We build industrial robots and sell them to integrators who equip welding cells for car-part suppliers.
They need a six-axis handling robot, with its pedestal and gripper, to move welded frames between a conveyor and a fixture, because lifting them by hand is slow and unsafe.

1. Carry 100 kg, gripper included, with the wrist centre up to 2230 mm from the robot's vertical axis.
2. Serve stations all round the robot, with no dead sector. A half turn, stretched and fully loaded, may take 2 s.
3. The three main axes need mechanical end stops. These should also stop a run-on at full speed with the rated load.
4. The frames are mild steel, up to 65 kg, 690 to 730 mm across the gripped edges, with edges 10 to 20 mm thick. Marks on those edges are acceptable.
5. At other times the gripper holds two loose steel bars, 40 mm square, 160 mm long and 2 kg each.
6. Nothing may drop if air or power fails.
7. The pedestal uses four M20 floor anchors, already set on a 630 mm square, and stays within 900 mm square on the floor. The robot's mounting face is 640 mm above the floor.
8. The robot must also fit customers' own stands: eight M20 threads at ±150, ±183 mm and ±183, ±150 mm.
9. The tool face follows ISO 9409-1-100-6-M8.
10. The cell supplies air at 6 bar, and its cabinet supplies 400 V motor power. Expect spatter and grinding dust. Regreasing must not need dismantling.
11. Site cranes lift 800 kg.
12. We plan 1,000 a year, at a works cost under €25,000 without the cabinet.
13. Our works machines, fabricates, paints and assembles. Regular suppliers cover forging, extrusion, the common casting and moulding processes, heat treatment, gears, electronics and catalogue drive parts.

**Design reasoning**

**What the stretched arm asks**

The hardest static case is the arm held straight out with 100 kg. I set the shoulder axis 320 mm ahead of the vertical axis, make the upper arm 870 mm long, and put the wrist centre 1015 mm along and 225 mm above the elbow. Straightened, that gives 320 + 870 + √(1015² + 225²) = 2230 mm.

A 26 kg gripper leaves 74 kg for the frame, more than the 65 kg asked. The frame's centre lies 348 mm ahead of the wrist centre and the gripper's about 240 mm, so the wrist carries 9.81 × (74 × 0.348 + 26 × 0.24) = 314 N m. At the shoulder the load adds 100 × 9.81 × 1.91 = 1870 N m. I estimate the links at 110, 125 and 45 kg, centred 0.45, 1.07 and 1.91 m out, which is another 2640 N m. J2 therefore holds about 4.8 kN m.

A balancer would relieve J2, but it adds cost and moving parts. I choose a 4900 N m cycloidal reducer instead. At 215 to 1 and 80 % efficiency its motor gives 28 of its 30 N m. The brake holds 35 × 215 = 7.5 kN m.

That thin margin settles where the wrist motors go. Three 4.6 kg motors at the wrist would sit about 0.9 m further out and add 120 N m, which takes J2 past its rating. They go behind the forearm, above the elbow's axis, and drive three nested shafts, 60, 32 and 15 mm outside. This also keeps motor wiring out of the wrist. The wheels have 43, 38 and 33 teeth, so each pinion passes the wheels behind its own.

The other axes have more in hand. J3 holds about 2.0 kN m of 3.1. J4 and J5 hold 314 N m from the load, and little more from the wrist itself, of 690. J6 turns a nearly balanced load and has 450 N m. The reducers' own main bearings carry the joints, helped at J5 by a ball bearing on the far side. Two motor sizes cover all six axes, which helps the price.

**Turning all the way round**

Stretched and loaded, the inertia about J1 is roughly 1200 kg m². The peak torque of 9800 N m gives 8.2 rad/s², so J1 reaches 130°/s in 0.28 s, and a half turn takes 1.4 + 0.3 = 1.7 s. The ratio is 96/24 × 45 = 180, which puts the motor at 3900 rpm of its 4000.

Cables outside the turret would wrap round it, so they go up the middle. That needs a hollow reducer and a motor set 150 mm aside. The bundle twists over 450 mm of length, 400° a metre each way, in cables rated for 450. Inside the pipe it touches only an acetal liner with a 55 mm bore.

A fixed stop would cost angle. A 41 mm dog and a 40 mm block at 232 mm radius take about 20° out of the circle. I use a lever that the dog swings aside until a cheek holds it, at 182° each way. J2 and J3 stop on rubber pads.

**Links, joints and pedestal**

Mass in the base and turret costs J2 nothing, so these are iron, which is cheap and stiff. The turret is ductile, because it carries the dog and the shoulder's stops. The links beyond the shoulder are sand-cast A356.

For the upper arm I weigh this against a steel weldment. A 5 mm steel wall weighs about as much as 14 mm of aluminium, but hubs, lugs and pads would all be welded on by hand, a thousand times a year. The cored casting brings them along. Its closed box carries J1's rated torque at 4300 N m / (2 × 15 000 mm² × 14 mm) = 10 MPa of shear.

Joints hold by friction. A tight one is the ring that holds J3's carrier: 12 M12 screws at 55 kN on a 76 mm radius, with 0.15 friction, hold 7.5 kN m against a 6.2 kN m peak. Captive hardened washers spread the heads' load on the aluminium.

Robot and pedestal together weigh 995 kg, too much for the crane, so they part at the mounting face. The pedestal is a 350 mm square tube between two plates, with four gussets. It uses the cell's anchors, and its ground top plate has the same eight M20 threads as customers' stands.

**Holding a frame when the air goes**

Two fixed and two sliding jaws take the frame's edges in notches with 45° flanks. A 50 mm cylinder with a 20 mm rod closes them: 0.6 × π/4 × (50² − 20²) = 990 N. A 74 kg frame hanging on the sliding jaws pulls with 726 N. A spring rod lock holds 1920 N without air, and detented valves stay where they are without power.

Along the notches smooth steel isn't enough. The flanks press with 2 × 990 / sin 45° = 2800 N, so 0.15 friction holds only 420 N, less than the frame's own weight. I cut 2.5 mm teeth across the notches and harden them. They mark the edges, which the brief allows.

The loose bars go into two small parallel grippers of 360 N. Friction gives 2 × 0.15 × 360 = 108 N, twice the 54 N or so that 2 kg ask in a J1 stop at full reach; 250 N would give only 75. Their 135 N springs alone hold 40 N against 20 N of weight, and pilot checks keep the air in.

A level bar gripped by its upright sides also twists in the fingers, with 20 N × 62 mm = 1.2 N m. On the springs alone friction resists only about 40 N × 14 mm = 0.6 N m. So the fingers are 48 mm wide, with lips 2.5 mm high above and below the bar.

**Making a thousand a year**

That number pays for patterns and core boxes, but hardly for metal dies of this size. The castings get 1° of draft and 3 mm of stock on machined faces. Gears are hobbed from 16MnCr5, case hardened, and ground where they fit. Ground mitre gears, motors, reducers, bearings and pneumatics are bought. The cable brackets are 4 mm steel sheet, laser cut and mostly folded. Six motor caps per robot justify moulds, and I choose a V0 grade because of spatter.

**Building and greasing it**

The pedestal is welded, painted and anchored first. The base goes on with the J1 reducer and cable pipe already in it. Then come the stop lever, turret, J1 motor, shoulder drive, upper arm and elbow. The forearm and wrist are built on a bench and bolted on, and the three wrist motors follow from behind. The harness is laid with J1 at zero. The gripper goes on last, by four screws beside its cylinder.

Seven grease spaces each have a nipple and an outlet plug with the gearing between them. The encoders' backup cells come out from the front of the rear panel.

**Against the brief**

1. Reach: met, 2230 mm. Load: J2 needs 4.8 of 4.9 kN m on estimated masses, so it is to be tested by weighing the links. A full load centred more than about 75 mm further out will overload J2 at full reach.
2. All round: met, ±180°. Half turn: 1.7 s worked out, to be tested.
3. Stops: missed. They are sized for the drives' peak torque, but a J1 run-on brings ½ × 1200 × 2.27² = 3.1 kJ, and the lever takes about 1.7 kJ as it bends. The thin pads on J2 and J3 don't take a full-speed run-on either. The controller's limits and the brakes have to prevent it. Those can fail, so J1 needs dampers for the 3.1 kJ, the motor's push and the spin of its rotor, J2 and J3 need them in place of the pads, and all three need stops that bear more than the drives' peak torque; the strokes have to be worked out and may cost J2 and J3 some travel, while J1's has to lie between 180° and the 202° at which its cables reach 450° a metre. None of the changes asked for here and below is in the model yet, and all of them hold up its release.
4. Frames: size met. The jaws open to 747 mm between their faces and close on frames down to 650 mm less the edge's thickness. Grip along the edges: missed. I estimate 2800 N against 2000 N in a J1 stop at full reach, which is still to be tested. With the arm drawn in J1 could stop harder, so the controller limits its torque there until the frame feels no more than at full reach. It needs frames softer than the jaws. A factor of 1.4 is thin for a frame that could fly off, so the gripper needs a 63 mm cylinder, which pulls 0.6 × π/4 × (63² − 20²) = 1680 N and should lift it to 2.4. That loads the beam and jaws more, and asks for a larger rail and carriage and a stronger rod lock, as 1920 N is only 1.1 times the new pull. The cylinder is wider too, and must still let the four flange screws out beside it.
5. Bars: met. The jaws close from 48 to 28 mm, friction is twice what a stop or the bar's weight asks, and the lips take the twist. Between them a bar can tilt by 1.3°, which takes it up to 3.2 mm further from the part switch. That makes 3 + 3.2 = 6.2 mm, so the 4 mm switch can lose a bar that is still held, and one of 10 mm range has to replace it. Open, the lips leave 43 mm for a bar to enter, and the outer ones reach up to 5 mm past it, so bars have to wait on rests and not flat on a table. With only the bars aboard J1 could stop harder than the 54 N allows for, so the controller limits its torque then too.
6. Air or power failure: the jaws stay shut, since the rod lock holds 2.6 times the weight of a 74 kg frame. In a J1 stop at full reach the air behind the cylinder's pilot checks helps it, with 1920 + 990 = 2910 N against 2000 N. Whether the teeth stay sunk in when the gripped edges stand upright is to be tested. The bars: met, as the springs alone hold twice their weight, and the air kept in by the pilot checks holds 108 N against the 54 N of a stop. The arm: met, as the brakes hold 7.5 kN m at J2 against 4.8, 35 × 195 = 6.8 kN m at J3 against 2.0, and about 6 × 96 × 38/21 = 1.0 kN m at J4 and J5 against 0.3.
7. Anchor places, height and floor space: met, with holes on a 630 mm square, 30 + 570.2 + 39.8 = 640 mm of height and a 780 mm square plate. Whether the anchors hold isn't shown: their pull and shear in a hard stop have to be worked out before release, and the buyer asked what the floor bears.
8. Customers' stands: met, with eight 22 mm holes in the base at ±150, ±183 mm and ±183, ±150 mm.
9. Tool face: met, with six M8 threads and an 8 mm pin on a 100 mm circle round a 63 mm bore. The disc is 144 mm across where the standard has 125, so it has a 125 mm step in front, 8 mm long, for tools that centre on the outside. The J6 reducer is tapped on a 108 mm circle by its maker, as on 114 mm the screw heads' counterbores would cut into the step.
10. Supplies: met, with 400 V motors and grip forces reckoned at 6 bar. Greasing: met for the seven gear spaces; reaching the gripper's carriage is to be tested. Spatter and grinding dust on the sleeves, the caps and the gripper's open rail: to be tested.
11. Lifting: met, 665 kg for the robot alone.
12. Cost: not costed. Iron low down, two motor sizes, no balancer and cored castings serve it, but suppliers' prices and the works' hours have to be added up against the €25,000 before release.
13. Works and suppliers: met. The works machines, fabricates, paints and assembles; castings, mouldings, gears, heat treatment, electronics and drive parts are what the regular suppliers cover, and the pneumatics are bought as units.

The elbow housing is the other weak spot. Where its body meets the J3 hub I estimate 63 MPa at J1's rated torque, against 60 to 75 MPa for long life. Large radii help, but it needs a fatigue test. A crack would drop the arm, so the wall there has to be thickened first, until it carries 60 / 1.5 = 40 MPa; each kilogram takes about 9 N m of J2's last 75, and J3's dampers draw on the same. Some machined edges that run out into cast skin also need deburring by hand.

design.py (build123d, millimetres) builds the pieces and their assembly, and ends with product, the parts list, where each made piece names the folder of its shop programs. Its other words: bodies: what moves as one, the first standing still; joins: how the copies of a body hold; joints: a tree, each at 0 in the pose drawn; stops: copies that meet at the end of a range; couples: gears, screws, belts and cables; followers: pushed along until they touch; order: each copy with the way it comes from, and how far; show: about six seconds of the product at work; stands: false if it is held, hung or bolted down; mounted: what a wall, door or bench holds; pushed: stays until it is moved on; yearly: how many are made in a year; spec: the ratings, loads, sizes and flows of such a product; drives: what moves each axis; tools: tool points with their payload; harnesses: wires and cables with their ends, holds and runs, cut to length. Part 1 of 5:

FILE: design.py
"""Six-axis handling robot, 100 kg at 2230 mm, on a welded pedestal, with a pneumatic gripper."""

import math
from functools import cache
from typing import NamedTuple

from build123d import *


# ---------------------------------------------------------------- axes and pose
PEDESTAL_H = 640
J2_X, J2_Z = 320, 450
ARM_L = 870
ELBOW_RISE = 225
FOREARM_L = 1015
WRIST_L = 190
POSE = {"J1": -89, "J2": -51, "J3": -11, "J4": 0, "J5": 50, "J6": 0}
TRAVEL = {"J1": (-180, 180), "J2": (-90, 155), "J3": (-80, 140), "J4": (-360, 360), "J5": (-125, 125), "J6": (-360, 360)}  # J3 against the upper arm
WAYS = {"+X": (1, 0, 0), "-X": (-1, 0, 0), "+Y": (0, 1, 0), "-Y": (0, -1, 0), "+Z": (0, 0, 1), "-Z": (0, 0, -1)}


def facing(way, x=0, y=0, z=0, across=None):
    """A place whose z axis looks the given way."""
    return Location(Plane((x, y, z), x_dir=WAYS[across or ("+Y" if "X" in way else "+X")], z_dir=WAYS[way]))


def arc(r, angles):
    return [(r * math.cos(math.radians(a)), r * math.sin(math.radians(a))) for a in angles]


def ring(r, count, start=0):
    return arc(r, [start + 360 * k / count for k in range(count)])


def grid(xs, ys):
    return [(x, y) for x in xs for y in ys]


def both(v):
    return (-v, v)


def mirrored(half):
    """An outline from its half on one side of the first axis."""
    return half + [(p[0], -p[1], *p[2:]) for p in half[::-1]]


# Each link's frame has x forward, y to the left and z up when all axes stand at zero.
BASE = Pos(0, 0, PEDESTAL_H)
TURRET = BASE * Rot(0, 0, POSE["J1"])
ARM = TURRET * Pos(J2_X, 0, J2_Z) * Rot(0, POSE["J2"], 0)
ELBOW = ARM * Pos(0, 0, ARM_L) * Rot(0, -POSE["J3"], 0)
WRIST = ELBOW * Pos(FOREARM_L, 0, ELBOW_RISE) * Rot(POSE["J4"], 0, 0)
SWING = WRIST * Rot(0, -POSE["J5"], 0)
TOOL = SWING * facing("+X", WRIST_L) * Rot(0, 0, POSE["J6"])
ABOUT_X, ABOUT_Y = facing("+X"), facing("+Y")
ABOUT_J2 = facing("+Y", J2_X, 0, J2_Z)  # in the turret
ABOUT_J3 = facing("+Y", 0, 0, ARM_L)  # in the upper arm
ABOUT_J4 = facing("+X", 0, 0, ELBOW_RISE)  # in the elbow
FOREARM = ELBOW * ABOUT_J4

# ---------------------------------------------------------------- standards
STOCK = 3  # on the machined faces of castings
DRAFT = 1  # degrees, on castings
SHUT_OFF = 3  # degrees, on a moulded wall through which the core shuts on the cavity
LEAD_IN = 0.5
EDGE_BREAK = 0.3  # on the cut edges that a hand meets, which are drawn square
PLAY = 0.04  # a side, between the parts of a bought unit
SLIP = 0.03  # off a spigot's or a keyed seat's diameter
PILOT_PLAY = 0.02  # on the diameter of a pilot bore: H7
WIDE_PLAY = 0.12  # on the milled pilots of the turret and the forearm; the backlash of their gears takes it up
TIGHT = 0.011  # on the diameter of a pressed seat: m5 or N7
PITCH = {3: 0.5, 4: 0.7, 5: 0.8, 6: 1, 8: 1.25, 10: 1.5, 12: 1.75, 16: 2, 20: 2.5}
TAP_DRILL = {3: 2.5, 4: 3.3, 5: 4.2, 6: 5, 8: 6.8, 10: 8.5, 12: 10.2, 16: 14, 20: 17.5}
CLEARANCE = {3: 3.4, 4: 4.5, 5: 5.5, 6: 6.6, 8: 9, 10: 11, 12: 13.5, 16: 17.5, 20: 22}
COUNTERBORE = {3: 6.5, 4: 8, 5: 10, 6: 11, 8: 15, 10: 18, 12: 20, 16: 26}
WASHER_BORE = {8: 16, 10: 21, 12: 26, 20: 40}
CAP_HEAD = {3: (5.5, 2.5), 4: (7, 3), 5: (8.5, 4), 6: (10, 5), 8: (13, 6), 10: (16, 8), 12: (18, 10), 16: (24, 14), 20: (30, 17)}  # ISO 4762: head, key
DRILL_POINT = 140
KEYS = {12: (4, 4, 2.5, 1.8, 14), 19: (6, 6, 3.5, 2.8, 28), 30: (5, 5, 3, 2.3, 14), 32: (10, 8, 5, 3.3, 45), 55: (8, 7, 4, 3.3, 14)}  # DIN 6885, sizes down on the tubes: width, height, depth in shaft, in hub, length
MITRE_KEY = 18  # under a small mitre gear: 60 MPa on its flank at the rated torque
CIRCLIPS = {12: (11.5, 1, 1.1, 16), 30: (28.6, 1.5, 1.6, 36), 55: (52, 2, 2.15, 63)}  # DIN 471 by shaft: groove, thickness, groove width, outside
SPIRAL_RING = (30, 35.1)  # shaft, outside. It has no lugs and opens to 36.5, inside the 37.1 recess of a large mitre gear
SNAP_RINGS = {21: (21.8, 1.2, 1.3, 18.3), 42: (43.2, 1.5, 1.6, 38.6), 72: (73.6, 2, 2.15, 68)}  # by bore: groove, thickness, groove width, inside
BEARINGS = {"6001": (12, 28, 8), "6801": (12, 21, 5), "6806": (30, 42, 7), "16006": (30, 55, 9), "16008": (40, 68, 9), "6811": (55, 72, 9), "6906": (30, 47, 9)}
NEEDLE_BEARING = (15, 21, 12)  # HK1512: C 7.6 kN, under 0.6 kN at the rated torque
WAVE_SPRING = (40, 46.6, 0.45, 3, 0.2)  # bore, outside, strip, fitted height, and how far it is drawn into its bearing
SHIM = 1  # the pack behind each mitre gear, chosen to set the mesh
WASHERS = {6: (6.4, 11, 0.7), 8: (8.4, 15, 1.6), 10: (10.5, 20, 2), 12: (13, 24, 2.5), 20: (21, 37, 3)}  # DIN 6798, ISO 7092, the rest ISO 7089
LARGEST_SEMS = 12  # ISO 10644 screws, whose washer is captive
SEALING_WASHER = (8.2, 14, 1)
NIPPLE_D, PLUG_D, PORT_L = 8, 10, 5.5  # grease inlet, outlet (1 mm pitch), and their threads' length
ZERO_HOLE = (4, 6)  # reamed, for the mastering gauge
LOCK_NUTS, LOCK_NUT_H = {8: 13, 12: 15, 14: 17}, 2.5  # across flats; 1 mm pitch
SEALS = {15: (21, 3), 35: (50, 7), 42: (72, 8), 48: (62, 8), 50: (72, 8), 70: (90, 10)}  # DIN 3760 by shaft, the smallest a needle bearing's G ring: outside, width
SHEET_T, BEND_R = 4, 5
GASKET_T, GASKET_GAP = 0.5, 0.4
CORD, CORD_GAP = 2.5, 2  # O-rings between faces
RING_GROOVE = (2, 3, 1.5)  # O-rings on a spigot: cord, width, depth

# ---------------------------------------------------------------- pedestal
FLOOR_W, FLOOR_T = 780, 30
ANCHORS = grid(both(315), both(315))
SPARE_HOLES = [(50, -315), (315, 50), (-50, 315), (-315, -50)]
ANCHOR_H, NUT_AF, NUT_H = 70, 30, 18
COLUMN_W, COLUMN_WALL, COLUMN_R = 350, 12, 30
TOP_W, TOP_D, TOP_T = 470, 480, 39.8  # ground from 40
COLUMN_H = PEDESTAL_H - FLOOR_T - TOP_T
GUSSET_T = 20
GUSSET = [(0, 0), (200, 0), (200, 25), (22, 470), (0, 470)]
COLUMN_HOLE = (facing("-Y", 130, -COLUMN_W / 2, 470), 12, COLUMN_WALL)

# ---------------------------------------------------------------- base
BASE_H, BASE_R, BASE_W = 176, 201, 206
BASE_PARTING = 16
FOOT_T = 42
FOOT = mirrored([(-300, BASE_W, 6), (215, BASE_W, 28)])
FOOT_BOLTS = grid(both(150), both(183)) + grid(both(183), both(150))
TOOLING_HOLES, TOOLING_D, FOOT_HOLE_D = grid((194, -215), both(186)), 7, 13  # opened up after milling
DECK_Z, DRUM_BORE = 150, 320
SIDE_BLOCK, FRONT_BLOCK, BLOCK_H = (232, 414), (215, 190), 145
LIFT_PADS = {"right": facing("-Y", 0, -SIDE_BLOCK[1] / 2, 67), "left": facing("+Y", 0, SIDE_BLOCK[1] / 2, 67)}
LIFT_SCREWS = grid(both(100), both(49))  # for the fork and eyebolt brackets, on both sides of the centre of mass
TUNNEL = mirrored([(-340, BASE_W - 1, 8), (-266, BASE_W - 1, 10), (-254, 136, 25), (-120, 118, 8)])
TUNNEL_H = 142
TUNNEL_ROOM = mirrored([(-350, 186, 5), (-282, 186, 10), (-268, 120, 25), (-100, 100, 5)])
PANEL_X, BOX_H, BOX_W, BOX_PAD = -388, 200, 210, 3
BOX = [(PANEL_X - STOCK, 12, 0), (-263, 12, 0), (-272, 132, 20), (-318, BOX_H - BOX_PAD, 8), (PANEL_X - STOCK, BOX_H - BOX_PAD, 0)]
BOX_FRONT, CHEEK_T = -318, 26
BOX_END_PAD, BOX_END_PAD_AT = (54, 22, 6), grid([-353], both(193))
BOX_BOSSES, RATING_PAD = grid([-349], both(52)), ((-364, -328), (-174, -108))
SIDE_STRIP = ((-372, -336), (-BOX_W - STOCK, -200), (12, 162))
BOX_ROOM = ((PANEL_X - 20, -332), both(184), (30, 158))
# The dog swings the J1 stop lever aside until a cheek holds it, at 182 degrees. The round nose lets the dog take it back from either cheek, up to a friction of 0.69.
LEVER_X, LEVER_Z, LEVER_SWING = -356, 173, 26
LEVER_L, LEVER_W, LEVER_T, LEVER_HUB, LEVER_HEAD = 151, 40, 25, 44, 60
LEVER_OUTLINE = mirrored([(-LEVER_W / 2, LEVER_W / 2, 19.9), (108, LEVER_W / 2, 20), (124, LEVER_HEAD / 2, 12), (LEVER_L, 12, 16)])
PIVOT_D, PIVOT_L, PIVOT_HEAD, PIVOT_THREAD = 20, 30, (30, 14), (16, 22)  # ISO 7379
PIVOT_SEAT = 18  # so much of the shoulder stands in the base, and keeps the blow off the thread
PIVOT_SINK = (32, LEVER_T + PIVOT_SEAT - PIVOT_L + 0.2)
PIVOT_BOSS = ((LEVER_X - 21, -320), both(21), (LEVER_Z - PIVOT_SEAT - PIVOT_THREAD[1], LEVER_Z))  # under the box's roof
STOP_CHEEKS, NOTCH_W, CHEEK_END = ((-335, -260), both(105), (130, 192)), 50, (80, 12)  # each cheek ends in a radius, so far ahead of the pivot
CHEEK_HOLES = grid([-304], both(86))
J1_INLET, J1_WAY, J1_WAY_SEAT = facing("+Y", 0, BASE_R - 2, 163), (135, 8), 14  # grease goes in through the deck and up the reducer's carrier: radius and size of its way, O-ring seat
J1_DRILLINGS = [(J1_INLET, TAP_DRILL[NIPPLE_D], J1_INLET.position.Y - J1_WAY[0]), (Pos(0, J1_WAY[0], BASE_H), J1_WAY[1], BASE_H - J1_INLET.position.Z)]
PANEL_W, PANEL_H, PANEL_T, PANEL_Z = 412, 170, 5, 100
PANEL = BASE * facing("-X", PANEL_X, 0, PANEL_Z, "-Y")  # x toward the near side, y up
PANEL_SCREWS = grid((-197, -70, 70, 197), both(78))
INLETS, POWER_INLET = [(-30, 22), (-140, 22)], (-124, -48)  # tool signals, encoders
SIZE_10B, SIZE_24B = (35, 65, 58), (35, 112, 76)  # rectangular connectors: cut-out, and the hood's height
INLET_RIM, INLET_EAR, INLET_FLANGE, INLET_H, GLAND_H = 4, 14, 5.6, 28, 28
BASE_SOCKETS, BOND_STUD = [(118, 42), (158, 42)], (-85, -5)
BATTERY_AT, BATTERY_BOX, BATTERY_LID = (136, -22), (62, 62, 52), (84, 84, 6)
BATTERY_SCREWS = grid(both(36), both(36))
CELL_D, CELL_L, CELL_SPOTS = 26, 50, grid(both(14), both(14))  # IEC R14
AIR_INLET, UNION_D, UNION_BACK, UNION_FRONT = (-85, 42), 14, 14, 22
BOARD_AT, BOARD, BOARD_HOLES, STANDOFF_H = (44, -28), (100, 60, 1.6), grid(both(45), both(25)), 10
TRAY, TRAY_Y, TRAY_END = [(PANEL_X, 64), (PANEL_X, 36), (-165, 36)], (10, 58), (40, 76, 4)  # carries the harness behind the panel
EARTH_STUD, LUG_T = facing("-Y", sum(SIDE_STRIP[0]) / 2, -BOX_W, 34), 1

# ---------------------------------------------------------------- servo motors


class Motor(NamedTuple):
    square: float
    corners: float
    flange: float
    length: float
    pilot: float
    bolt_r: float
    bolt: int
    shaft: int
    shaft_l: float
    rotor: float
    brake_l: float
    coder: tuple  # diameter, height, height and reach of its socket, whose thread stands clear of the cap
    cap: list  # across flats, length of a flat, height
    cap_wall: float
    cap_radii: tuple  # of its inside and outside corners
    cap_screw: tuple  # size, radius, height of its boss
    cap_nose: tuple = ()  # over the coder's socket: reach, width, height
    cap_ears: tuple = ()  # beside the power plug: from, to, drop


LARGE = Motor(174, 228, 18, 205, 114, 100, 12, 32, 58, 96, 36, (70, 39, 32, 76), [(174, 76, 0), (173, 75.5, 12), (90, 64, 20), (87, 62, 45), (66, 48, 46), (64, 47, 52)], 3, (1.5, 4.5), (5, 74, 17), (67, 59, 44), ((-48, -17, 40), (23, 36, 16)))
SMALL = Motor(90, 118, 10, 135, 80, 50, 6, 19, 40, 46, 26, (44, 27, 20, 38), [(88, 34, 0), (87, 33.5, 7), (58, 28, 9), (56, 27, 32), (44, 22, 33), (43, 21.5, 36)], 2, (1, 2.5), (3, 35.5, 10))
PILOT_H = 5
MOTOR_SEALS = {"J1": 70, "J2": 50, "J3": 50, "J4": 48, "J5": 48, "J6": 48}  # each lets its pinion through
SOCKET_BACK, SOCKET_H = 24, 16  # the power socket: from the motor's rear face, above its side
POWER_PLUG, CODER_PLUG = (28, 24, 48, 23), (15, 20, 30, 12)  # angled M23 and M12: diameter, rise, leg, thread
PLUG_GRIP = 8
CAP_SLOT = CODER_PLUG[3] + 1  # open toward the motor, so that the cap goes on over the socket

# ---------------------------------------------------------------- reducers: steps of (diameter, from, to) along the axis, in the link's frame
REDUCERS = {
    "J1": {"case": [(392, 180, 245), (330, 245, 248)], "carrier": [(200, 170, 176), (290, 176, 200), (310, 200, 225), (290, 225, 244)], "input": [(110, 190, 205), (124, 205, 220), (110, 220, 266), (80, 266, 274)], "bore": [(72, 170, 274)], "ways": (J1_WAY[1], [(0, J1_WAY[0])])},
    "J2": {"case": [(310, 68, 89), (334, 89, 98), (260, 98, 165)], "carrier": [(256, 58, 88), (226, 88, 110), (244, 110, 145), (226, 145, 162)], "input": [(50, 34, 105), (60, 105, 125), (36, 125, 162)], "bore": [(32, 34, 102)], "ways": (20, ring(65, 3, 90)), "disc": (40, ring(65, 8))},
    "J3": {"case": [(254, 66, 87), (274, 87, 94)], "carrier": [(196, 68, 74), (212, 74, 88), (200, 88, 150)], "input": [(50, 16, 90), (60, 90, 110), (36, 110, 146)], "bore": [(32, 16, 84)], "ways": (16, ring(42, 3))},
    "J4": {"case": [(140, 768, 785), (186, 785, 803), (154, 803, 826)], "carrier": [(124, 772, 792), (146, 792, 802), (142, 802, 828), (90, 828, 832)], "input": [(72, 760, 790), (80, 790, 805), (72, 805, 824)], "bore": [(55, 760, 785), (46, 785, 826), (43, 826, 832)]},
    "J5": {"case": [(150, -88, -83), (190, -83, -59), (156, -59, -47)], "carrier": [(130, -86, -78), (150, -78, -64), (140, -64, -41)], "input": [(36, -86, -72), (48, -72, -62), (34, -62, -48), (30 - SLIP, -48, -23)], "relief": [(52, -50, -41)], "key": (30, -37), "groove": (30, -27, 1), "ways": (8, ring(29, 3, 60)), "disc": (18, ring(29, 8))},
    "J6": {"case": [(130, 133, 138), (168, 138, 160)], "carrier": [(116, 135, 143), (142, 143, 153), (136, 153, 172), (63, 172, 176)], "input": [(12 - SLIP, 115, 139), (15, 139, 144), (30, 144, 152), (20, 152, 165)], "relief": [(26, 135, 140)], "key": (12, 128, MITRE_KEY), "groove": (12, 117.5, -1)},
}  # the grease passes from end to end, through the carrier's "ways" and the holes of the cycloid "disc" that turns the case: size, places
OUTLET_R = 94  # the J2 and J3 grease outlets, above their motors' flanges

# ---------------------------------------------------------------- turret
TABLE_Z, TABLE_TOP, TABLE_R = 245, 280, 230
TURRET_PARTING, RIDGE_Y = 262, 38
DOME_R, DOME_TOP = 148, 312
GEAR_ROOM_R, GEAR_ROOM_TOP = 130, 294
TABLE_HOLES = arc(214, (50, 130, 262, 278, 310))
J1_MODULE, J1_TEETH = 2.5, (24, 96)
J1_MOTOR_XY = arc(J1_MODULE * sum(J1_TEETH) / 2, [225])[0]
J1_MOTOR_Z = 335
PIPE_D, PIPE_BORE, PIPE_LAND = 70, 60, 71.9
LINER_BORE, LINER_FLANGE = 55, 3  # the twisting cables touch only acetal
PINION_ROOM, PINION_FLOOR = 76, 256  # the floor closes the room over the reducer's O-ring
J2_MOTOR_Y, SHOULDER_Y, SHOULDER_R = 28, 88, 170
CUP = [(135, -152, 3), (145, -152, 4), (148, 22, 8), (160, 26, 3), (160, 35), (SHOULDER_R, 36, 5), (SHOULDER_R - 1, SHOULDER_Y + STOCK), (154, SHOULDER_Y + STOCK), (153, 69), (125, 69), (124, 61), (33, 61), (32, J2_MOTOR_Y - STOCK), (132, J2_MOTOR_Y - STOCK, 6)]
CUP_MOUTH = [(-180, 330), (-112, 380, 20), (-112, 555, 30), (-46, 610), (-180, 610)]  # y, z: the rear is cut down for the plugs
CUP_TOP = [(-180, 528), (-46, 528, 8), (-46, 610), (-180, 610)]
CUP_WINDOW = [(-180, 436), (-138, 436, 5), (-130, 398, 16), (-70, 396, 28), (-70, 530), (-180, 530)]
RIDGE = [(50, 270), (226, 247, 0), (340, 286), (320, 560), (205, 560), (146, 490, 40), (110, 350, 60)]
SADDLE = [(130, 262), (218, 250), (330, 306), (330, 400), (182, 425), (150, 330, 40)]
SADDLE_Y = -64
SADDLE_ROOM = [(236, 240), (330, 280), (268, 296, 8), (215, 328, 30), (182, 362, 6), (165, 300, 15), (200, 288, 20)]
STOP_PADS = (-40, 10, 60, 110)  # angles of the pads round the shoulder
DOG_X = 232  # the dog meets the J1 stop lever
DOG = [(152, DOG_X, 35, 40), (210, DOG_X, 37, 42), (TURRET_PARTING, DOG_X, 39, 100), (290, DOG_X - 16, 50, 96)]  # z, middle, depth, width: its root spreads to both walls of the saddle
BACK_STOP = [(92, 498, 5), (170, 498, 5), (150, 410, 5), (92, 472, 5)]  # meets a buffer with J2 at -92
FRONT_STOP = [(256, 278, 5), (277, 214, 5), (240, 214, 5), (226, 278, 5)]  # and at 162
GUARD_Y, GUARD_SCREWS = -196, grid((-90, -52), [310])
GUARD = [(-102, 296, 4), (-34, 296, 6), (-10, 345, 10), (54, 345, 6), (54, 390, 6), (-102, 390, 6)]  # keeps the motor leads on the table

# ---------------------------------------------------------------- upper arm
ARM_Y, ARM_WALL = 102, 14  # inner face
ARM_PARTING = 111
ARM_ROWS = [(40, 159, 196), (140, 132, 208), (240, 108, 215), (340, 93, 217), (440, 88, 216), (540, 88, 213), (640, 90, 209), (740, 103, 202), (840, 131, 194)]  # z, half width, outer face
LOWER_HUB = [(0, 170), (118, 170, 3), (119, 164), (125.5, 164, 3), (127, 95), (167.7, 95), (168, ARM_PARTING), (163, 205, 15), (120, 205, 6), (108, 192, 6), (0, 192)]
UPPER_HUB = [(0, 160), (50, 160, 4), (52, 147), (96, 147, 3), (97, 92), (137.6, 92), (138, ARM_PARTING), (133, 200, 18), (104, 200, 6), (94, 184, 6), (0, 184)]
ARM_ROOM = (160, 740)
ARM_CORE_HOLES, ARM_CORE_D, BEAD_D, BEAD = [(-18, 214, 225), (-18, 206, 685)], 40, 72, 6  # the box is closed but for two beaded core holes
LOWER_LUG, UPPER_LUG = ((58, 112), (18, 125), (180, 224)), (both(31), (46, 125), (660, 714))
LUG_RIB = [(110, 218, 6), (148, 70, 6), (62, 140, 6), (62, 218, 6)]
BUFFER, BUFFER_SINK = (40, 32, 6), 4
BUFFERS = [facing(side, lug[0][k] + BUFFER_SINK * (1 - 2 * k), y, z) for k, side in ((1, "+X"), (0, "-X")) for lug, y, z in ((LOWER_LUG, 54, 202), (UPPER_LUG, 72, 691))]
LUG_PAD = (both(41), (ARM_PARTING, 125), (650, 750))  # inside the box the wall is thickened from the upper lug to the hub, which feeds it
LUG_ROOM_AT = facing("-Y", sum(UPPER_LUG[0]) / 2, LUG_PAD[1][1], sum(UPPER_LUG[2]) / 2)
LUG_ROOM = [(31, 28, 4, -1), (27, 25, 3, 65), (24, 22, 2, 67)]  # width, height, corner, depth: the box's core reaches into the upper lug, and leaves it the beam's wall
ARM_CLAMP_Z, ARM_CLAMP_Y, ARM_CLAMP_X = (205, 735), 218, 48
ARM_CLAMP = [(-18, 0), (18, 0), (18, 66)]  # a folded angle, seen along the arm
ARM_COVER = [(x, ARM_CLAMP_Y + y) for x, y in ((-46, 0), (-16, 0), (-16, 30), (34, 30), (34, 0), (64, 0))]  # a hat section over the harness
ARM_COVER_Z, ARM_COVER_X = (382, 518), (-35, 53)
ARM_COVER_SCREWS = (ARM_COVER_Z[0] + 18, ARM_COVER_Z[1] - 18)
ARM_COVER_BOSS = (10, 18)  # diameter, depth under the pad: inside the box, a floor for the lower two screws' holes

# ---------------------------------------------------------------- elbow and forearm
J3_MOTOR_Y, ELBOW_Y, ELBOW_R = 10, 86, 139
ELBOW_W, ELBOW_STEP_Y = 77, 43
ELBOW_STEP_LEAN, ELBOW_STEP_Z = 8, 34  # the step's face lies flat on the upper lug's front buffer with J3 at -82
ELBOW_NOSE, ELBOW_CHIN = (255, 58), (122, -92)
ELBOW_BODY = [(60, -92), (*ELBOW_CHIN, 8), (*ELBOW_NOSE, 14), (ELBOW_NOSE[0], 170), (165, 170), (165, 132, 30), (40, 120)]  # the large radius carries the gearbox's neck, under the wrist motors
ELBOW_FACE_Y = J3_MOTOR_Y - STOCK  # the hub's face, as cast
MOTOR_BAY = [(0, -100), (ELBOW_R - 1.5, -100), (ELBOW_R - 3.5, ELBOW_FACE_Y, 10), (124.5, ELBOW_FACE_Y), (124.5, 100), (0, 100)]  # the body's wall round the J3 motor blends into the hub
RUN_OUTS = [(100, 40, (60, 150)), (111, 15, (-120, -40))]  # x, radius, z: the wall's upper and lower ends sweep into the hub's face, where each J1 move bends the elbow
ELBOW_ROOM = [(166, -14, 6), (238, 66, 10), (238, 96, 8), (125, 100, 6), (154, 50, 60)]
GEARBOX_X, FOREARM_X, GEARBOX_R = 160, 262, 120
GEARBOX_BORE, GEARBOX_FLOOR = 176, 180
MOTOR_PLATE = [(-92, 136, 12), (0, 134), (102, 186, 12), (102, 286, 12), (0, 327), (-92, 325, 12)]
ELBOW_DOG = [(-46, 116, 4), (-89, 173, 4), (-66, 173, 8), (40, 120, 4)]  # meets a buffer with J3 at 143
SIDE_PAD = ((196, 250), (-148, -100), (186, 290))
TOP_PAD = ((196, 240), both(27), (330, 349))
BOX_LEDGE = ((-170, -60), (-198, -176), (-16, -SHEET_T))  # on the sloping face
BOX_POST = (236, 112)  # x, z of the post that holds the box's side
FACE_HOLE_AT, FACE_HOLE = (-6, -146), (24, 10)
WRIST_MODULE, PINION_TEETH, WHEEL_TEETH = 2, 21, {"J4": 43, "J5": 38, "J6": 33}  # stepped, so that each pinion passes the wheels behind its own
WRIST_MOTORS = {axis: arc(WRIST_MODULE * (PINION_TEETH + WHEEL_TEETH[axis]) / 2, [angle])[0] for axis, angle in (("J4", 128), ("J5", 225), ("J6", 12))}
GEAR_X, GEAR_W, GEAR_HUB, NOSE = {"J4": 236, "J5": 213, "J6": 191}, 16, 6, 2
SHAFT_D, NOSE_D = {"J4": 55, "J5": 30, "J6": 12}, {55: 61, 30: 34, 12: 15}
FOREARM_END, TUBE_R = 785, 62
FOREARM_WALL = [(0, 250), (91, 250), (91, 259, 3), (118, 259), (118, 287, 4), (88, 292, 10), (68, 318, 60), (TUBE_R, 380, 200), (TUBE_R, 715, 50), (91, 762, 12), (91, 788), (0, 788)]
FOREARM_ROOM = [(0, 240), (32, 240), (32, 280), (56, 290, 12), (52, 330, 30), (52, 730, 30), (67, 764), (67, 795), (0, 795)]
PLATE_PADS, PLATE_Y = (400, 620), 80  # stations of the pads, and their height over the axis
PLATE, PLATE_AT = (280, 335, 10), (-18, 502)
ELBOW_BOX_Y = (-172, -80)
BOX_SIDE_HOLES = [(211, 99), (119, -31)]
ELBOW_BOX = [(ELBOW_NOSE[0], 132), ELBOW_NOSE, ELBOW_CHIN]
ELBOW_BRACKET, ELBOW_BRACKET_X = [(79, 70), (79, 112), (180, 142), (180, 262), (132, 262)], (188, 250)

# ---------------------------------------------------------------- wrist
WRIST_BACK, WRIST_FLANGE_X, WRIST_FLANGE_R = -187, -167, 85
BARREL_R, TONGUE_Y, CHEEK_Y, CHEEK_R = 44, 44, -21, 88
NECK = [(-170, -43), (0, -43), (0, 43), (-70, 43, 80), (-170, 74)]
NECK_H = 39
WRIST_BUFFERS = [facing(side, -127, 8, z, "+Y") for side, z in (("+Z", NECK_H + 1), ("-Z", -1 - NECK_H))]  # met with J5 at 126
MITRE_ROOM = [(-39, -32, 6), (34, -32, 31), (34, 32, 31), (-39, 32, 6)]
SHAFT_ROOM = [(0, -200), (18, -200), (18, -171), (26, -165, 4), (26, -75, 4), (18, -60), (18, -30), (0, -30)]  # wider between the bearings' seats; its cone leads the seal in
FLANGE_PAD = ((-172, -146), (-82, -36), both(24))
DRESS_Y, DRESS_X = 82, -149
DRESS_PLATE, VALVES = (68, 106, 8), (-27, -9, 9, 27)
HEAD_X, HEAD_TOP = 100, 138
HEAD = mirrored([(-84, 62, 8), (-72, 85, 8), (0, 86.5, 100), (48, 85.5, 12), (100, 48, 6)])
HEAD_ARCH, HEAD_BOSS, HEAD_BOSS_AT = (114, -64), 14, facing("-Y", 125, HEAD[0][0], 36)  # the arch over the J5 reducer: radius, floor
FORK_Y, FORK_R = (-59, -45), 96
SIDE_ARM_Y, SIDE_ARM_R, SIDE_ARM_TOP = (68, 104), 50, 146
SIDE_ARM = mirrored([(-54, SIDE_ARM_R, 36), (SIDE_ARM_TOP, SIDE_ARM_R, 22)])
TRAIN_TEETH, TRAIN_FLOOR, TRAIN_R, TRAIN_Y = (22, 30), 76, 34, (87, 99)
TRAIN_STEP = WRIST_MODULE * sum(TRAIN_TEETH) / 2
TRAIN_ROOM = (2 * (TRAIN_STEP + TRAIN_R) - 6, 2 * TRAIN_R, 30)
SIDE_COVER_T = 6
CARTRIDGE_D = 42
BARREL_Y = TONGUE_Y + SEALS[CARTRIDGE_D][1]  # the barrel's end holds a lip seal outside the support bearing
BOSS_Y, RIB_Y = BARREL_Y + 2, 48  # of the swing housing's side arm
NECK_SEAL, NECK_SEAL_X, NECK_TRACK = 35, -58, (138, 148)  # closes the mitre room behind the front bearing: size, seat's floor, and its track along the J5 wrist shaft
SEAL_TRACKS = {NECK_SEAL: NECK_SEAL - 0.1, CARTRIDGE_D: CARTRIDGE_D - 2 * SLIP}  # within h11
CLIP_AT, CLIP_BORE, CLIP_W, CLIP_T, CLIP_REACH = (57, -42), 19, 15, 1.5, 20  # the P-clip on the cover
MITRES = {"Large": (2, 28, 10, 30, 40, 47, 27), "Small": (1.5, 24, 8, 12, 20, 34, 13.5)}  # module, teeth, face, bore, hub, apex to back and to front
COVER_SCREWS = arc(86, [s * a for s in (1, -1) for a in (*range(12, 104, 13), 147, 160)])
FLANGE_D, FLANGE_T, FLANGE_PILOT, FLANGE_PCD, DOWEL_D = 144, 18, 63, 100, 8  # ISO 9409-1-100-6-M8
FLANGE_STEP = (125, 8)  # in front, for tools that centre on the outside: diameter, length
DOWEL_AT = arc(FLANGE_PCD / 2, [90])[0]
BEAM_BORE = 68  # takes the gripper's centring ring

# ---------------------------------------------------------------- turned pieces: outside and inside steps, from the piece's rear end
SPLIT_X, COUPLING_L = 810, 40  # where the wrist's shafts meet the forearm's
SHAFT_X = {"J4": GEAR_X["J5"] + GEAR_W + NOSE, "J5": GEAR_X["J6"] + GEAR_W + NOSE, "J6": GEAR_X["J6"] - 4}
PINION_X = GEARBOX_X + PILOT_H
FOREARM_BACK, PINION_GAP = 253, 2  # the forearm's spigot closes the gear room; running clearance ahead of the J4 pinion
PINION_END = {axis: min(x + GEAR_W + 1, FOREARM_BACK - PINION_GAP) for axis, x in GEAR_X.items()}


def run(*sizes):
    """Steps from (diameter, length) pairs."""
    ends = [sum(s[1] for s in sizes[:k]) for k in range(len(sizes) + 1)]
    return [(s[0], a, b) for s, a, b in zip(sizes, ends, ends[1:])]


class Turned(NamedTuple):
    outside: list
    inside: list = []
    teeth: tuple = ()  # module, count
    keyway: int = 0  # the bore that has one
    keyseats: tuple = ()  # (shaft diameter, station), and the key's length if it is not the usual one
    grooves: tuple = ()  # (shaft diameter, station of the held piece's face, side on which the circlip lies)
    ring: tuple = ()  # an O-ring's groove: root diameter, station of its middle
    snap: tuple = ()  # a snap ring behind a bearing: bore, station of the bearing's face
    neck: tuple = ()  # room for the hob to run out: diameter, from, to
    track: tuple = ()  # the outside steps on which a seal or needles run, hardened and ground
    flare: float = 0  # the chamfer at both mouths of the bore


def blank_d(module, teeth):
    return module * (teeth + 2)


def pinion(motor, sleeve, neck, module, teeth, length, width, plug):
    """A keyed pinion; sleeve is the diameter and length of its seal's track, and a plug closes its bore."""
    seat = motor.shaft_l - PILOT_H + 1
    return Turned(run(sleeve, (blank_d(module, teeth), length - sleeve[1])), run((motor.shaft, seat), (plug, length - seat)), (module, teeth), motor.shaft, neck=(neck, sleeve[1], length - width), track=(0,))


def pinion_plug(d, length):
    return Turned(run((d - 2 * SLIP, length)), run((CLEARANCE[8], length)), ring=(d - 2 * RING_GROOVE[2], length / 2))


def wrist_gear(axis):
    d, teeth = SHAFT_D[axis], WHEEL_TEETH[axis]
    return Turned(run((blank_d(WRIST_MODULE, teeth), GEAR_W), (NOSE_D[d], GEAR_HUB)), run((d, GEAR_W + GEAR_HUB)), (WRIST_MODULE, teeth), d)


TURNED = {
    "Cable pipe": Turned(run((98, 8), (PIPE_LAND, 35), (PIPE_D, 127)), run((PIPE_BORE, 170)), ring=(69, 36)),
    "Pipe liner": Turned(run((66, LINER_FLANGE), (PIPE_BORE + 0.1, 20), (PIPE_BORE - 0.4, 152)), run((LINER_BORE, LINER_FLANGE + 172)), flare=1.5),
    "Main pinion plug": pinion_plug(42, 10),
    "Wrist pinion plug": pinion_plug(26, 7),
    "Centre gear": Turned(run((blank_d(J1_MODULE, J1_TEETH[1]), 20)), run((80, 20)), (J1_MODULE, J1_TEETH[1])),
    "J1 pinion": pinion(LARGE, (MOTOR_SEALS["J1"], 16), 50, J1_MODULE, J1_TEETH[0], 66, 24, 42),
    **{f"{axis} pinion": pinion(SMALL, (MOTOR_SEALS[axis], 9.5), 35, WRIST_MODULE, PINION_TEETH, x - PINION_X, GEAR_W + 1, 26) for axis, x in PINION_END.items()},
    **{f"{axis} gear": wrist_gear(axis) for axis in GEAR_X},
    "J4 shaft": Turned(run((55 - SLIP, 27), (55 + TIGHT, 9), (60, 492), (55 - SLIP, 25)), run((42 - TIGHT, 11), (40, 542)), keyseats=((55, 14), (55, 541)), grooves=((55, 5, -1),), snap=(42, 4)),
    "J5 shaft": Turned(run((30 - SLIP, 26), (30 + TIGHT, 7), (32, 547.5), (30 - SLIP, 20)), run((21 - TIGHT, 9), (20, 591.5)), keyseats=((30, 13), (30, 591)), grooves=((30, 4, -1),), snap=(21, 4)),
    "J6 shaft": Turned(run((12 - SLIP, 26), (12 + TIGHT, 5), (15, 571.5), (12 - SLIP, 20)), keyseats=((12, 13), (12, 613)), grooves=((12, 4, -1),)),
    "J5 wrist shaft": Turned(run((30 - SLIP, 22), (30 + TIGHT, 9), (NECK_SEAL, 117), (30 + TIGHT, 9), (30 - SLIP, 25)), run((21.1, 18), (21 - TIGHT, 9), (20, 127), (21 - TIGHT, 17), (21.1, 11)), keyseats=((30, 10), (30, 168)), grooves=((30, 178, 1),), snap=(21, 22)),
    "J6 wrist shaft": Turned(run((12 - SLIP, 22), (12 + TIGHT, 5), (14.5, 3), (18, 121), (15, 19), (12 - SLIP, 24)), keyseats=((12, 10), (12, 181, MITRE_KEY)), grooves=((12, 191.5, 1),), track=(4,)),
    "J5 coupling": Turned(run((41, COUPLING_L), (37.5, NOSE)), run((30, COUPLING_L + NOSE)), keyway=30),  # the nose keeps 1.2 over the keyway, and bears on the 16006's inner ring only
    "J6 coupling": Turned(run((19, COUPLING_L), (NOSE_D[12], NOSE)), run((12, COUPLING_L + NOSE)), keyway=12),
    "Cartridge": Turned(run((40 + TIGHT, 9), (CARTRIDGE_D - 2 * SLIP, 32), (60, 5)), run((28 + PILOT_PLAY, 8), (25, 25.9), (28 + PILOT_PLAY, 12.1)), ring=(39, 30)),
    "Cartridge shaft": Turned(run((12 - SLIP, 24), (12 + TIGHT, 8), (15, 26), (12 + TIGHT, 8), (12 - SLIP, 25.5)), keyseats=((12, 13, MITRE_KEY), (12, 78.5)), grooves=((12, 2.5, -1), (12, 88, 1))),
    "Train gear": Turned(run((15, NOSE), (22, 8), (blank_d(WRIST_MODULE, TRAIN_TEETH[0]), 12)), run((12, 22)), (WRIST_MODULE, TRAIN_TEETH[0]), 12),
    "Idler gear": Turned(run((blank_d(WRIST_MODULE, TRAIN_TEETH[1]), 12)), run((28 - TIGHT, 10), (25, 2)), (WRIST_MODULE, TRAIN_TEETH[1])),
    "Idler stud": Turned(run((12.03, 16), (16, 13), (12 + TIGHT, 12)), grooves=((12, 37, 1),)),
    "Wrist cover": Turned(run((192, 25), (152, 4)), run((157, CORD_GAP), (150 + PILOT_PLAY, 10))),
    "Tool flange": Turned(run((FLANGE_D, FLANGE_T - FLANGE_STEP[1]), FLANGE_STEP), run((FLANGE_PILOT, FLANGE_T))),
    "Centring ring": Turned(run((FLANGE_PILOT - SLIP, 14), (BEAM_BORE + 0.07, 20)), run((50, 34))),
}
BACKLASH = 0.12

# ---------------------------------------------------------------- turret brackets
HOOD_FOLD, HOOD_X = [(30, DOME_TOP), (-16, DOME_TOP), (-16, 602), (82, 602)], (-164, -6)
HOOD_RELIEF = [(-56, 300), (0, 300), (0, 400), (-56, 360)]  # x, z: clear of the cable pipe
FENCE_FOLD, FENCE_X = [(44, DOME_TOP), (82, DOME_TOP), (82, 545)], (-104, -24)  # keeps the twisting harness from the arm
FENCE_HOLES, SPARE_D = [(-52, 523), (-61, 493)], 8
OUTRIGGER = [(-125, 196, 8), (70, 196, 8), (110, 240, 8), (110, 300, 10), (30, 300, 10), (-125, 256, 8)]
TIE_SLOT, TIE_BRIDGE = (14, 5), 22
CLAMP_GROUPS, HARNESS_CLAMP_W, CLAMP_COVER_T = {4: (59, 42, 40, 50), 5: (71, 58, 52, 65)}, 30, 3  # DIN 3015-1: length, height, between the screws, screw
HARNESS_CLAMPS = {27: (26.9, 4), 28: (28, 4), 35: (35, 5)}  # bore, a little under the bundle's size, and group
BRACKET_FACE = facing("+X", ARM_CLAMP[1][0], 0, 36)
CLAMP_SEATS = {  # for the harness clamps, in their pieces: x along the bundle, z toward it
    "tray": Pos(TRAY[2][0] - TRAY_END[0] / 2, sum(TRAY_Y) / 2, TRAY[1][1] + SHEET_T),
    "hood rear": facing("+Y", -134, HOOD_FOLD[1][0] + SHEET_T, 470, "+Z"),
    "table": Pos(-95, 230, SHEET_T) * Rot(0, 0, 40),
    "outrigger": Pos(80, 268, SHEET_T) * Rot(0, 0, 28),
    "bracket": BRACKET_FACE * Pos(10, 0),
    "elbow": facing("+Y", sum(ELBOW_BRACKET_X) / 2, ELBOW_BRACKET[2][0] + SHEET_T, 200, "+Z"),
}
TIES = {  # bridges for cable ties, placed likewise
    "hood": facing("+Y", -30, HOOD_FOLD[1][0] + SHEET_T, 520, "+Z"),
    "bracket": BRACKET_FACE * Pos(-12, 0),
    "plate rear": facing("+Z", 90, -110, PLATE[2], "+Y"),
    "plate front": facing("+Z", -18, 60, PLATE[2], "+Y"),
}

# ---------------------------------------------------------------- gripper: x along the beam, z away from the flange
BEAM_T = 25
BEAM = mirrored([(-410, 62), (-368, 100), (368, 100), (410, 62)])
CROSS_Z, CROSS_T = 55, 20
CROSS_PLATE = mirrored([(-30, 150, 4), (32, 150, 4), (85, 45, 4)])
FIXED_PLATE, MOVING_PLATE = Pos(-372, 0, CROSS_Z), Pos(420, 0, CROSS_Z) * Rot(0, 0, 180)
JAW_Y, JAW_T = 134, 25
JAW = [(-22.5, 0), (22.5, 0), (22.5, 69), (8.5, 83, 4.5), (22.5, 97), (22.5, 103), (-22.5, 103)]
JAW_NOTCH = [JAW[3], (JAW[4][0] + 10, JAW[4][1] + 10, JAW[3][2]), (JAW[2][0] + 10, JAW[2][1] - 10, JAW[3][2])]
TOOTH_H, TOOTH_PITCH = 2.5, 5  # sharp buttress teeth across the notch bite the work: a 45 degree back, and a square face toward the jaw's nearer side
TOOTH_TIPS = [JAW_T / 2 - k * TOOTH_PITCH for k in range(3)]  # on each side of the jaw's middle
SPACER, SPACER_SCREWS = (30, 110), grid([0], both(35))
RISER, RISER_X, RISER_SCREWS = (50, 90), -322, grid([10], both(25))
RAIL_X, RAIL, RAIL_SCREWS = (190, 410), (20, 17.5), grid((210, 270, 330, 390), [0])  # size 20 profile rail
CARRIAGE_X, CARRIAGE, CARRIAGE_SCREWS = 368, (77, 63), grid(both(20), both(26.5))
CYLINDER_X, CYLINDER_W, CYLINDER_BORE, ROD_D, STROKE = (-249, 67), 64, 50, 20, 125  # ISO 15552
CYLINDER_Z = CROSS_Z + CROSS_T / 2
CYLINDER_FEET, CYLINDER_PORTS = grid((-234, 78), both(42)), (-234, 44)
PORT_Z, CYLINDER_SWITCH_X = CYLINDER_W / 2 + 17, -130
POSTS, POST, POST_PAD = [(-272, 78), (158, 78)], (45, 30, 92), (38, 28, 28)
CLAMPS = [Pos(x, -100, 0) for x in (-190, 122)]  # the two parallel grippers, on the beam's near edge
CLAMP_PLATE, CLAMP_BODY, CLAMP_Z, CLAMP_STROKE = (44, 118, 10), (46, 34, 100), 70, 10
CLAMP_GUIDE, CLAMP_GUIDE_HOLES = ((20, 52), (6.5, 17), both(26)), grid([38], (-19, -11, 11, 19))  # behind the two slides
FINGER = [(0, 24), (36, 24), (36, 66), (0, 66)]  # x from the gripper's face, z from its middle; the same from both ends, so that one piece serves on either side of the bar
FINGER_PAD, FINGER_LIPS = 7, (3, 40.8, 4.2, 2.5)  # the pad's thickness; inner lip, room for the bar, outer lip, and the lips' height
FINGER_T = 14
CLAMP_RACK = ((2, 9), (0.2, 7), (-10, 30))  # each slide's rack inside the gripper
SENSOR_X, SENSOR_BRACKET, SENSOR_Z = -22, (24, 72, 5), 58
SENSOR_TAB = (36, 24)  # beside the bracket's foot: reach, height
SENSOR = (12, -27, 28)  # diameter, rear and face, from the bracket
FINGER_SWITCH, FINGER_SWITCH_AT, SWITCH_LUG = (8, -30, 16.5), facing("+X", 6, -10, 61), 10  # on a clamp, 1.5 from its open finger
MANIFOLD_AT, MANIFOLD, MANIFOLD_PORTS = (190, 20), (90, 50, 24), (-21, -7, 7, 21)
HOSE_SLOT_AT, HOSE_SLOT = (175, -58), (100, 44, 12)


# ================================================================ where each copy stands, and on which body
COPIES = {}


def stand(piece, body, *spots):
    """Enters copies of a piece, and gives their names."""
    first = len(places(piece)) + 1
    names = [f"{piece}-{first + k}" for k in range(len(spots))]
    COPIES.update({name: (body, spot) for name, spot in zip(names, spots)})
    return names


def copies(piece):
    return [name for name in COPIES if name.rpartition("-")[0] == piece]


def place(copy):
    return COPIES[copy][1]


def places(piece):
    return [place(name) for name in copies(piece)]


def point(frame, x=0, y=0, z=0):
    return (frame * Pos(x, y, z)).position


def way(frame, x=0, y=0, z=1):
    return (point(frame, x, y, z) - frame.position).normalized()


def up(z):
    return Pos(0, 0, z)


def meshed(gear, teeth, mate, mate_teeth, pitch_point):
    """The gear's place, turned so that a tooth of one stands in a gap of the other."""
    phases, tangents = [], []
    for frame, count in ((gear, teeth), (mate, mate_teeth)):
        p = point(frame.inverse(), *pitch_point)
        phases.append(count * math.degrees(math.atan2(p.Y, p.X)))
        tangents.append(way(frame, -p.Y, p.X, 0))
    return gear * Rot(0, 0, (phases[0] - math.copysign(1, tangents[0].dot(tangents[1])) * phases[1] - 180) % 360 / teeth)


def bearing(size, spot, inner_body, outer_body):
    stand(f"Bearing {size} inner", inner_body, spot)
    stand(f"Bearing {size} outer", outer_body, spot)


KEYED, CLIPPED, SNAPPED, SHIMMED, O_RINGS = {}, {}, {}, {}, {}  # the keys, circlips, snap ring and shim of a copy; the O-ring of each sealed place


def o_ring(name, body, middle, bore, cord):
    O_RINGS[name], = stand(f"O-ring {bore:g}x{cord:g}", body, middle)


def face_ring(name, body, floor, outside, cord=CORD, gap=CORD_GAP):
    """An O-ring on the floor of a recess, against its wall."""
    o_ring(name, body, floor * up(gap / 2), outside - 2 * cord, cord)


def key_size(d, length=None):
    return (*KEYS[d][:2], length or KEYS[d][4])


def parallel_key(body, spot, d, z, length=None):
    return stand("Key {}x{}x{}".format(*key_size(d, length)), body, spot * facing("+X", d / 2 - KEYS[d][2], 0, z, "+Z"))[0]

def circlip(body, spot, d, z, side):
    """A ring of the middle size at a shaft's front end lies in a mitre gear's recess, and is a spiral ring."""
    kind = "Spiral ring" if d == SPIRAL_RING[0] and side > 0 else "Circlip"
    return stand(f"{kind} {d}", body, spot * up(z - CIRCLIPS[d][1] * (side < 0)))[0]


def snap_ring(copy, d, z):
    SNAPPED[copy], = stand(f"Snap ring {d}", COPIES[copy][0], place(copy) * up(z - SNAP_RINGS[d][1]))


def shaft(piece, body, spot):
    """A turned piece with its keys, circlips, snap ring and O-ring."""
    (copy,), t = stand(piece, body, spot), TURNED[piece]
    KEYED[copy] = [parallel_key(body, spot, *keyseat) for keyseat in t.keyseats]
    CLIPPED[copy] = [circlip(body, spot, *groove) for groove in t.grooves]
    if t.ring:
        o_ring(copy, body, spot * up(t.ring[1]), t.ring[0], RING_GROOVE[0])
    if t.snap:
        snap_ring(copy, *t.snap)
    return copy


def mitre(size, body, apex):
    gear, = stand(f"{size} mitre gear", body, apex)
    SHIMMED[gear], = stand(f"Shim {MITRES[size][3]}", body, apex * up(MITRES[size][5]))


# Pedestal and base
stand("Floor plate", "base", Pos())
stand("Column", "base", up(FLOOR_T))
stand("Gusset", "base", *[Rot(0, 0, 90 * k) * facing("-Y", COLUMN_W / 2, GUSSET_T / 2, FLOOR_T) for k in range(4)])
stand("Top plate", "base", up(PEDESTAL_H - TOP_T))
stand("Anchor stud", "base", *[Pos(x, y) for x, y in ANCHORS])
stand("Washer M20", "base", *[Pos(x, y, FLOOR_T) for x, y in ANCHORS])
stand("Nut M20", "base", *[Pos(x, y, FLOOR_T + WASHERS[20][2]) for x, y in ANCHORS])
stand("Base", "base", BASE)
LEVER, BOND = BASE * Pos(LEVER_X, 0, LEVER_Z), PANEL * facing("-Z", *BOND_STUD)
stand("Stop lever", "stop lever", LEVER)
stand("Pivot screw", "base", LEVER * up(-PIVOT_SEAT))
stand("Washer M6", "base", BASE * EARTH_STUD * up(LUG_T), BOND * up(LUG_T))
shaft("Cable pipe", "base", BASE * up(DECK_Z - 6))
stand("Pipe liner", "base", place("Cable pipe-1") * facing("-Z", z=TURNED["Cable pipe"].outside[-1][2] + LINER_FLANGE))
stand("Connector panel", "base", PANEL)
stand("Inlet socket", "base", *[PANEL * Pos(x, y, PANEL_T) for x, y in INLETS])
stand("Inlet hood", "base", *[PANEL * Pos(x, y, PANEL_T + INLET_H) for x, y in INLETS])
stand("Power socket", "base", PANEL * Pos(*POWER_INLET, PANEL_T) * Rot(0, 0, 90))
stand("Power hood", "base", place("Power socket-1") * up(INLET_H))
stand("Battery box", "base", PANEL * Pos(*BATTERY_AT, PANEL_T))
stand("Cell", "base", *[place("Battery box-1") * Pos(x, y, BATTERY_LID[2] - CELL_L) for x, y in CELL_SPOTS])
stand("Battery lid", "base", place("Battery box-1") * up(BATTERY_LID[2]))
stand("Cable tray", "base", BASE)
PANEL_BACK = PANEL * facing("-Z", *BOARD_AT)
stand("Standoff", "base", *[PANEL_BACK * Pos(x, y) for x, y in BOARD_HOLES])
stand("Encoder board", "base", PANEL_BACK * up(STANDOFF_H))

# Motors: size, body, place of the flange with the sockets toward x, and the turn of the two plugs
MOTORS = {
    "J1": (LARGE, "turret", TURRET * facing("-Z", *J1_MOTOR_XY, J1_MOTOR_Z), (0, -90)),
    "J2": (LARGE, "turret", TURRET * facing("+Y", J2_X, J2_MOTOR_Y, J2_Z, "-X"), (90, 90)),
    "J3": (LARGE, "elbow", ELBOW * facing("+Y", 0, J3_MOTOR_Y, 0, "-X"), (-90, -90)),
    "J4": (SMALL, "elbow", FOREARM * facing("+Z", *WRIST_MOTORS["J4"], GEARBOX_X, "-X"), (90, 90)),
    "J5": (SMALL, "elbow", FOREARM * facing("+Z", *WRIST_MOTORS["J5"], GEARBOX_X, "-X"), (40, 150)),
    "J6": (SMALL, "elbow", FOREARM * facing("+Z", *WRIST_MOTORS["J6"], GEARBOX_X), (-90, -90)),
}
MOTOR_PARTS = ("stator", "rotor", "brake", "coder")
CENTRE_GEAR = BASE * up(REDUCERS["J1"]["input"][-1][1])
DRIVEN = {"J1": (CENTRE_GEAR, J1_TEETH), **{axis: (FOREARM * up(x), (PINION_TEETH, WHEEL_TEETH[axis])) for axis, x in GEAR_X.items()}}
MOTOR = {}
for axis, (size, body, flange, turns) in MOTORS.items():
    kind, rotor, rear = "Main" if size is LARGE else "Wrist", flange, flange * facing("-Z", z=-size.length)
    if axis in DRIVEN:
        wheel, teeth = DRIVEN[axis]
        rotor = meshed(flange, teeth[0], wheel, teeth[1], (flange.position + wheel.position) / 2)
        stand(f"{axis} pinion", f"{axis} rotor", rotor * up(PILOT_H))
    MOTOR[axis] = {part: stand(f"{kind} motor {part}", *((f"{axis} rotor", rotor) if part == "rotor" else (body, flange)))[0] for part in MOTOR_PARTS}
    MOTOR[axis]["cap"], = stand(f"{kind} motor cap", body, rear)
    MOTOR[axis]["power"], = stand("Power plug", body, flange * facing("+X", size.square / 2 + SOCKET_H, 0, SOCKET_BACK - size.length, "+Z") * Rot(0, 0, turns[0]))
    MOTOR[axis]["signal"], = stand("Coder plug", body, rear * facing("+X", size.coder[3], 0, size.coder[2], "-Z") * Rot(0, 0, turns[1]))
    MOTOR[axis]["seal"], = stand(f"Lip seal {MOTOR_SEALS[axis]}", body, flange * up(PILOT_H + 2))
    if axis in DRIVEN:
        plug = MOTOR[axis]["plug"] = shaft(f"{kind} pinion plug", f"{axis} rotor", rotor * up(size.shaft_l + 1))
        MOTOR[axis]["washer"], = stand("Sealing washer", f"{axis} rotor", place(plug) * up(TURNED[f"{kind} pinion plug"].outside[0][2]))

# The wrist's gear trains, each gear turned to mesh with the one before
LARGE_TEETH, SMALL_TEETH = MITRES["Large"][1], MITRES["Small"][1]
MITRE_PINION = WRIST * facing("-X")
J5_WHEEL = meshed(WRIST * facing("-Y"), LARGE_TEETH, MITRE_PINION, LARGE_TEETH, point(WRIST, -1, -1))
PIVOT_SHAFT = meshed(SWING * ABOUT_Y, SMALL_TEETH, MITRE_PINION, SMALL_TEETH, point(WRIST, -1, 1))
IDLER = meshed(SWING * facing("+Y", TRAIN_STEP), TRAIN_TEETH[1], PIVOT_SHAFT, TRAIN_TEETH[0], point(SWING, TRAIN_STEP / 2))
CROSS_SHAFT = meshed(SWING * facing("+Y", 2 * TRAIN_STEP), TRAIN_TEETH[0], IDLER, TRAIN_TEETH[1], point(SWING, 1.5 * TRAIN_STEP))
J6_WHEEL = meshed(SWING * facing("+X", 2 * TRAIN_STEP), SMALL_TEETH, CROSS_SHAFT, SMALL_TEETH, point(SWING, 2 * TRAIN_STEP + 1, 1))
for axis, case, carrier, driver in (
    ("J1", ("turret", TURRET), ("base", BASE), ("J1 centre gear", BASE)),
    ("J2", ("upper arm", ARM * ABOUT_Y), ("turret", TURRET * ABOUT_J2), ("J2 rotor", MOTORS["J2"][2] * up(-J2_MOTOR_Y))),
    ("J3", ("elbow", ELBOW * ABOUT_Y), ("upper arm", ARM * ABOUT_J3), ("J3 rotor", MOTORS["J3"][2] * up(-J3_MOTOR_Y))),
    ("J4", ("elbow", FOREARM), ("wrist", WRIST * facing("+X", -FOREARM_L)), ("J4 shaft", FOREARM)),
    ("J5", ("swing", SWING * ABOUT_Y), ("wrist", WRIST * ABOUT_Y), ("J5 input", J5_WHEEL * facing("-Z"))),
    ("J6", ("swing", SWING * ABOUT_X), ("tool", TOOL * up(-WRIST_L)), ("J6 input", J6_WHEEL * up(-2 * TRAIN_STEP))),
):
    stand(f"{axis} reducer case", *case)
    stand(f"{axis} reducer carrier", *carrier)
    stand(f"{axis} reducer input", *driver)
    if "groove" in REDUCERS[axis]:
        CLIPPED[f"{axis} reducer input-1"] = [circlip(*driver, *REDUCERS[axis]["groove"])]
        KEYED[f"{axis} reducer input-1"] = [parallel_key(*driver, *REDUCERS[axis]["key"])]

# Turret and upper arm
stand("Centre gear", "J1 centre gear", CENTRE_GEAR)
stand("Turret", "turret", TURRET)
PIPE_SEAL, = stand("Lip seal 70", "turret", TURRET * facing("-Z", z=GEAR_ROOM_TOP + SEALS[PIPE_D][1]))
stand("Cable hood", "turret", TURRET)
stand("Cable fence", "turret", TURRET)
stand("Lead guard", "turret", TURRET * facing("-Y", y=GUARD_Y))
stand("Outrigger", "turret", TURRET * up(TABLE_TOP + 2))
stand("Upper arm", "upper arm", ARM)
stand("Buffer", "upper arm", *[ARM * spot for spot in BUFFERS])
stand("Arm cable cover", "upper arm", ARM)
stand("Arm cable bracket", "upper arm", *[ARM * facing("+Y", ARM_CLAMP_X, ARM_CLAMP_Y, z, "-X") for z in ARM_CLAMP_Z])

# Elbow and forearm
SLOPE = math.degrees(math.atan2(ELBOW_NOSE[0] - ELBOW_CHIN[0], ELBOW_NOSE[1] - ELBOW_CHIN[1]))
BOX_FACE = Pos(ELBOW_NOSE[0], 0, ELBOW_NOSE[1]) * Rot(0, SLOPE, 0) * ABOUT_X  # x across the box, y up its slope
BOX_SIDE = facing("-Y", y=ELBOW_BOX_Y[0])
TOOL_SOCKET, ROUND_SOCKETS, AIR_OUTLETS = BOX_FACE * Pos(-124, -48), [BOX_FACE * Pos(-144, -150), BOX_FACE * Pos(-104, -144)], [(200, 48), (165, 4)]
stand("Elbow housing", "elbow", ELBOW)
stand("Elbow box", "elbow", ELBOW)
stand("Elbow box side", "elbow", ELBOW * BOX_SIDE)
stand("Elbow cable bracket", "elbow", ELBOW)
stand("Arm cable bracket", "elbow", ELBOW * facing("-Y", 222, SIDE_PAD[1][0] + STOCK, 240), ELBOW * facing("+Z", 212, 0, TOP_PAD[2][1], "-X"))
stand("Tool socket", "elbow", ELBOW * TOOL_SOCKET)
stand("Round socket", "elbow", ELBOW * ROUND_SOCKETS[0])
stand("Option socket", "elbow", ELBOW * ROUND_SOCKETS[1])
stand("Option socket", "base", *[PANEL * Pos(x, y, PANEL_T) for x, y in BASE_SOCKETS])
stand("Tool plug", "elbow", ELBOW * ROUND_SOCKETS[0] * up(SOCKET_H) * Rot(0, 0, 100))
stand("Air union", "base", PANEL * Pos(*AIR_INLET, PANEL_T))
stand("Air union", "elbow", *[ELBOW * BOX_SIDE * Pos(x, y, SHEET_T) for x, y in AIR_OUTLETS])  # the lower one is a spare
for union, wall in zip(copies("Air union"), (PANEL_T, SHEET_T, SHEET_T)):
    stand("Lock nut M14", COPIES[union][0], place(union) * facing("-Z", z=-wall))
stand("Forearm", "elbow", FOREARM)
FOREARM_REAR = Turned([(GEARBOX_BORE - WIDE_PLAY, FOREARM_BACK, FOREARM_X)], [(72 - TIGHT, FOREARM_BACK, 267), (67, 267, 284)], snap=(72, 258))  # the ring holds all three shafts
snap_ring("Forearm-1", *FOREARM_REAR.snap)
EQUIPMENT = FOREARM * facing("+Y", PLATE_AT[0], PLATE_Y, PLATE_AT[1], "-X")  # x to the robot's right, y forward
stand("Equipment plate", "elbow", EQUIPMENT)
stand("Signal block", "elbow", EQUIPMENT * Pos(80, 142, PLATE[2]))
for axis, size, outer in (("J4", "6811", "elbow"), ("J5", "6806", "J4 shaft"), ("J6", "6801", "J5 shaft")):
    shaft(f"{axis} shaft", f"{axis} shaft", FOREARM * up(SHAFT_X[axis]))
    stand(f"{axis} gear", f"{axis} shaft", DRIVEN[axis][0])
    bearing(size, FOREARM * up(GEAR_X[axis] + GEAR_W + GEAR_HUB), f"{axis} shaft", outer)
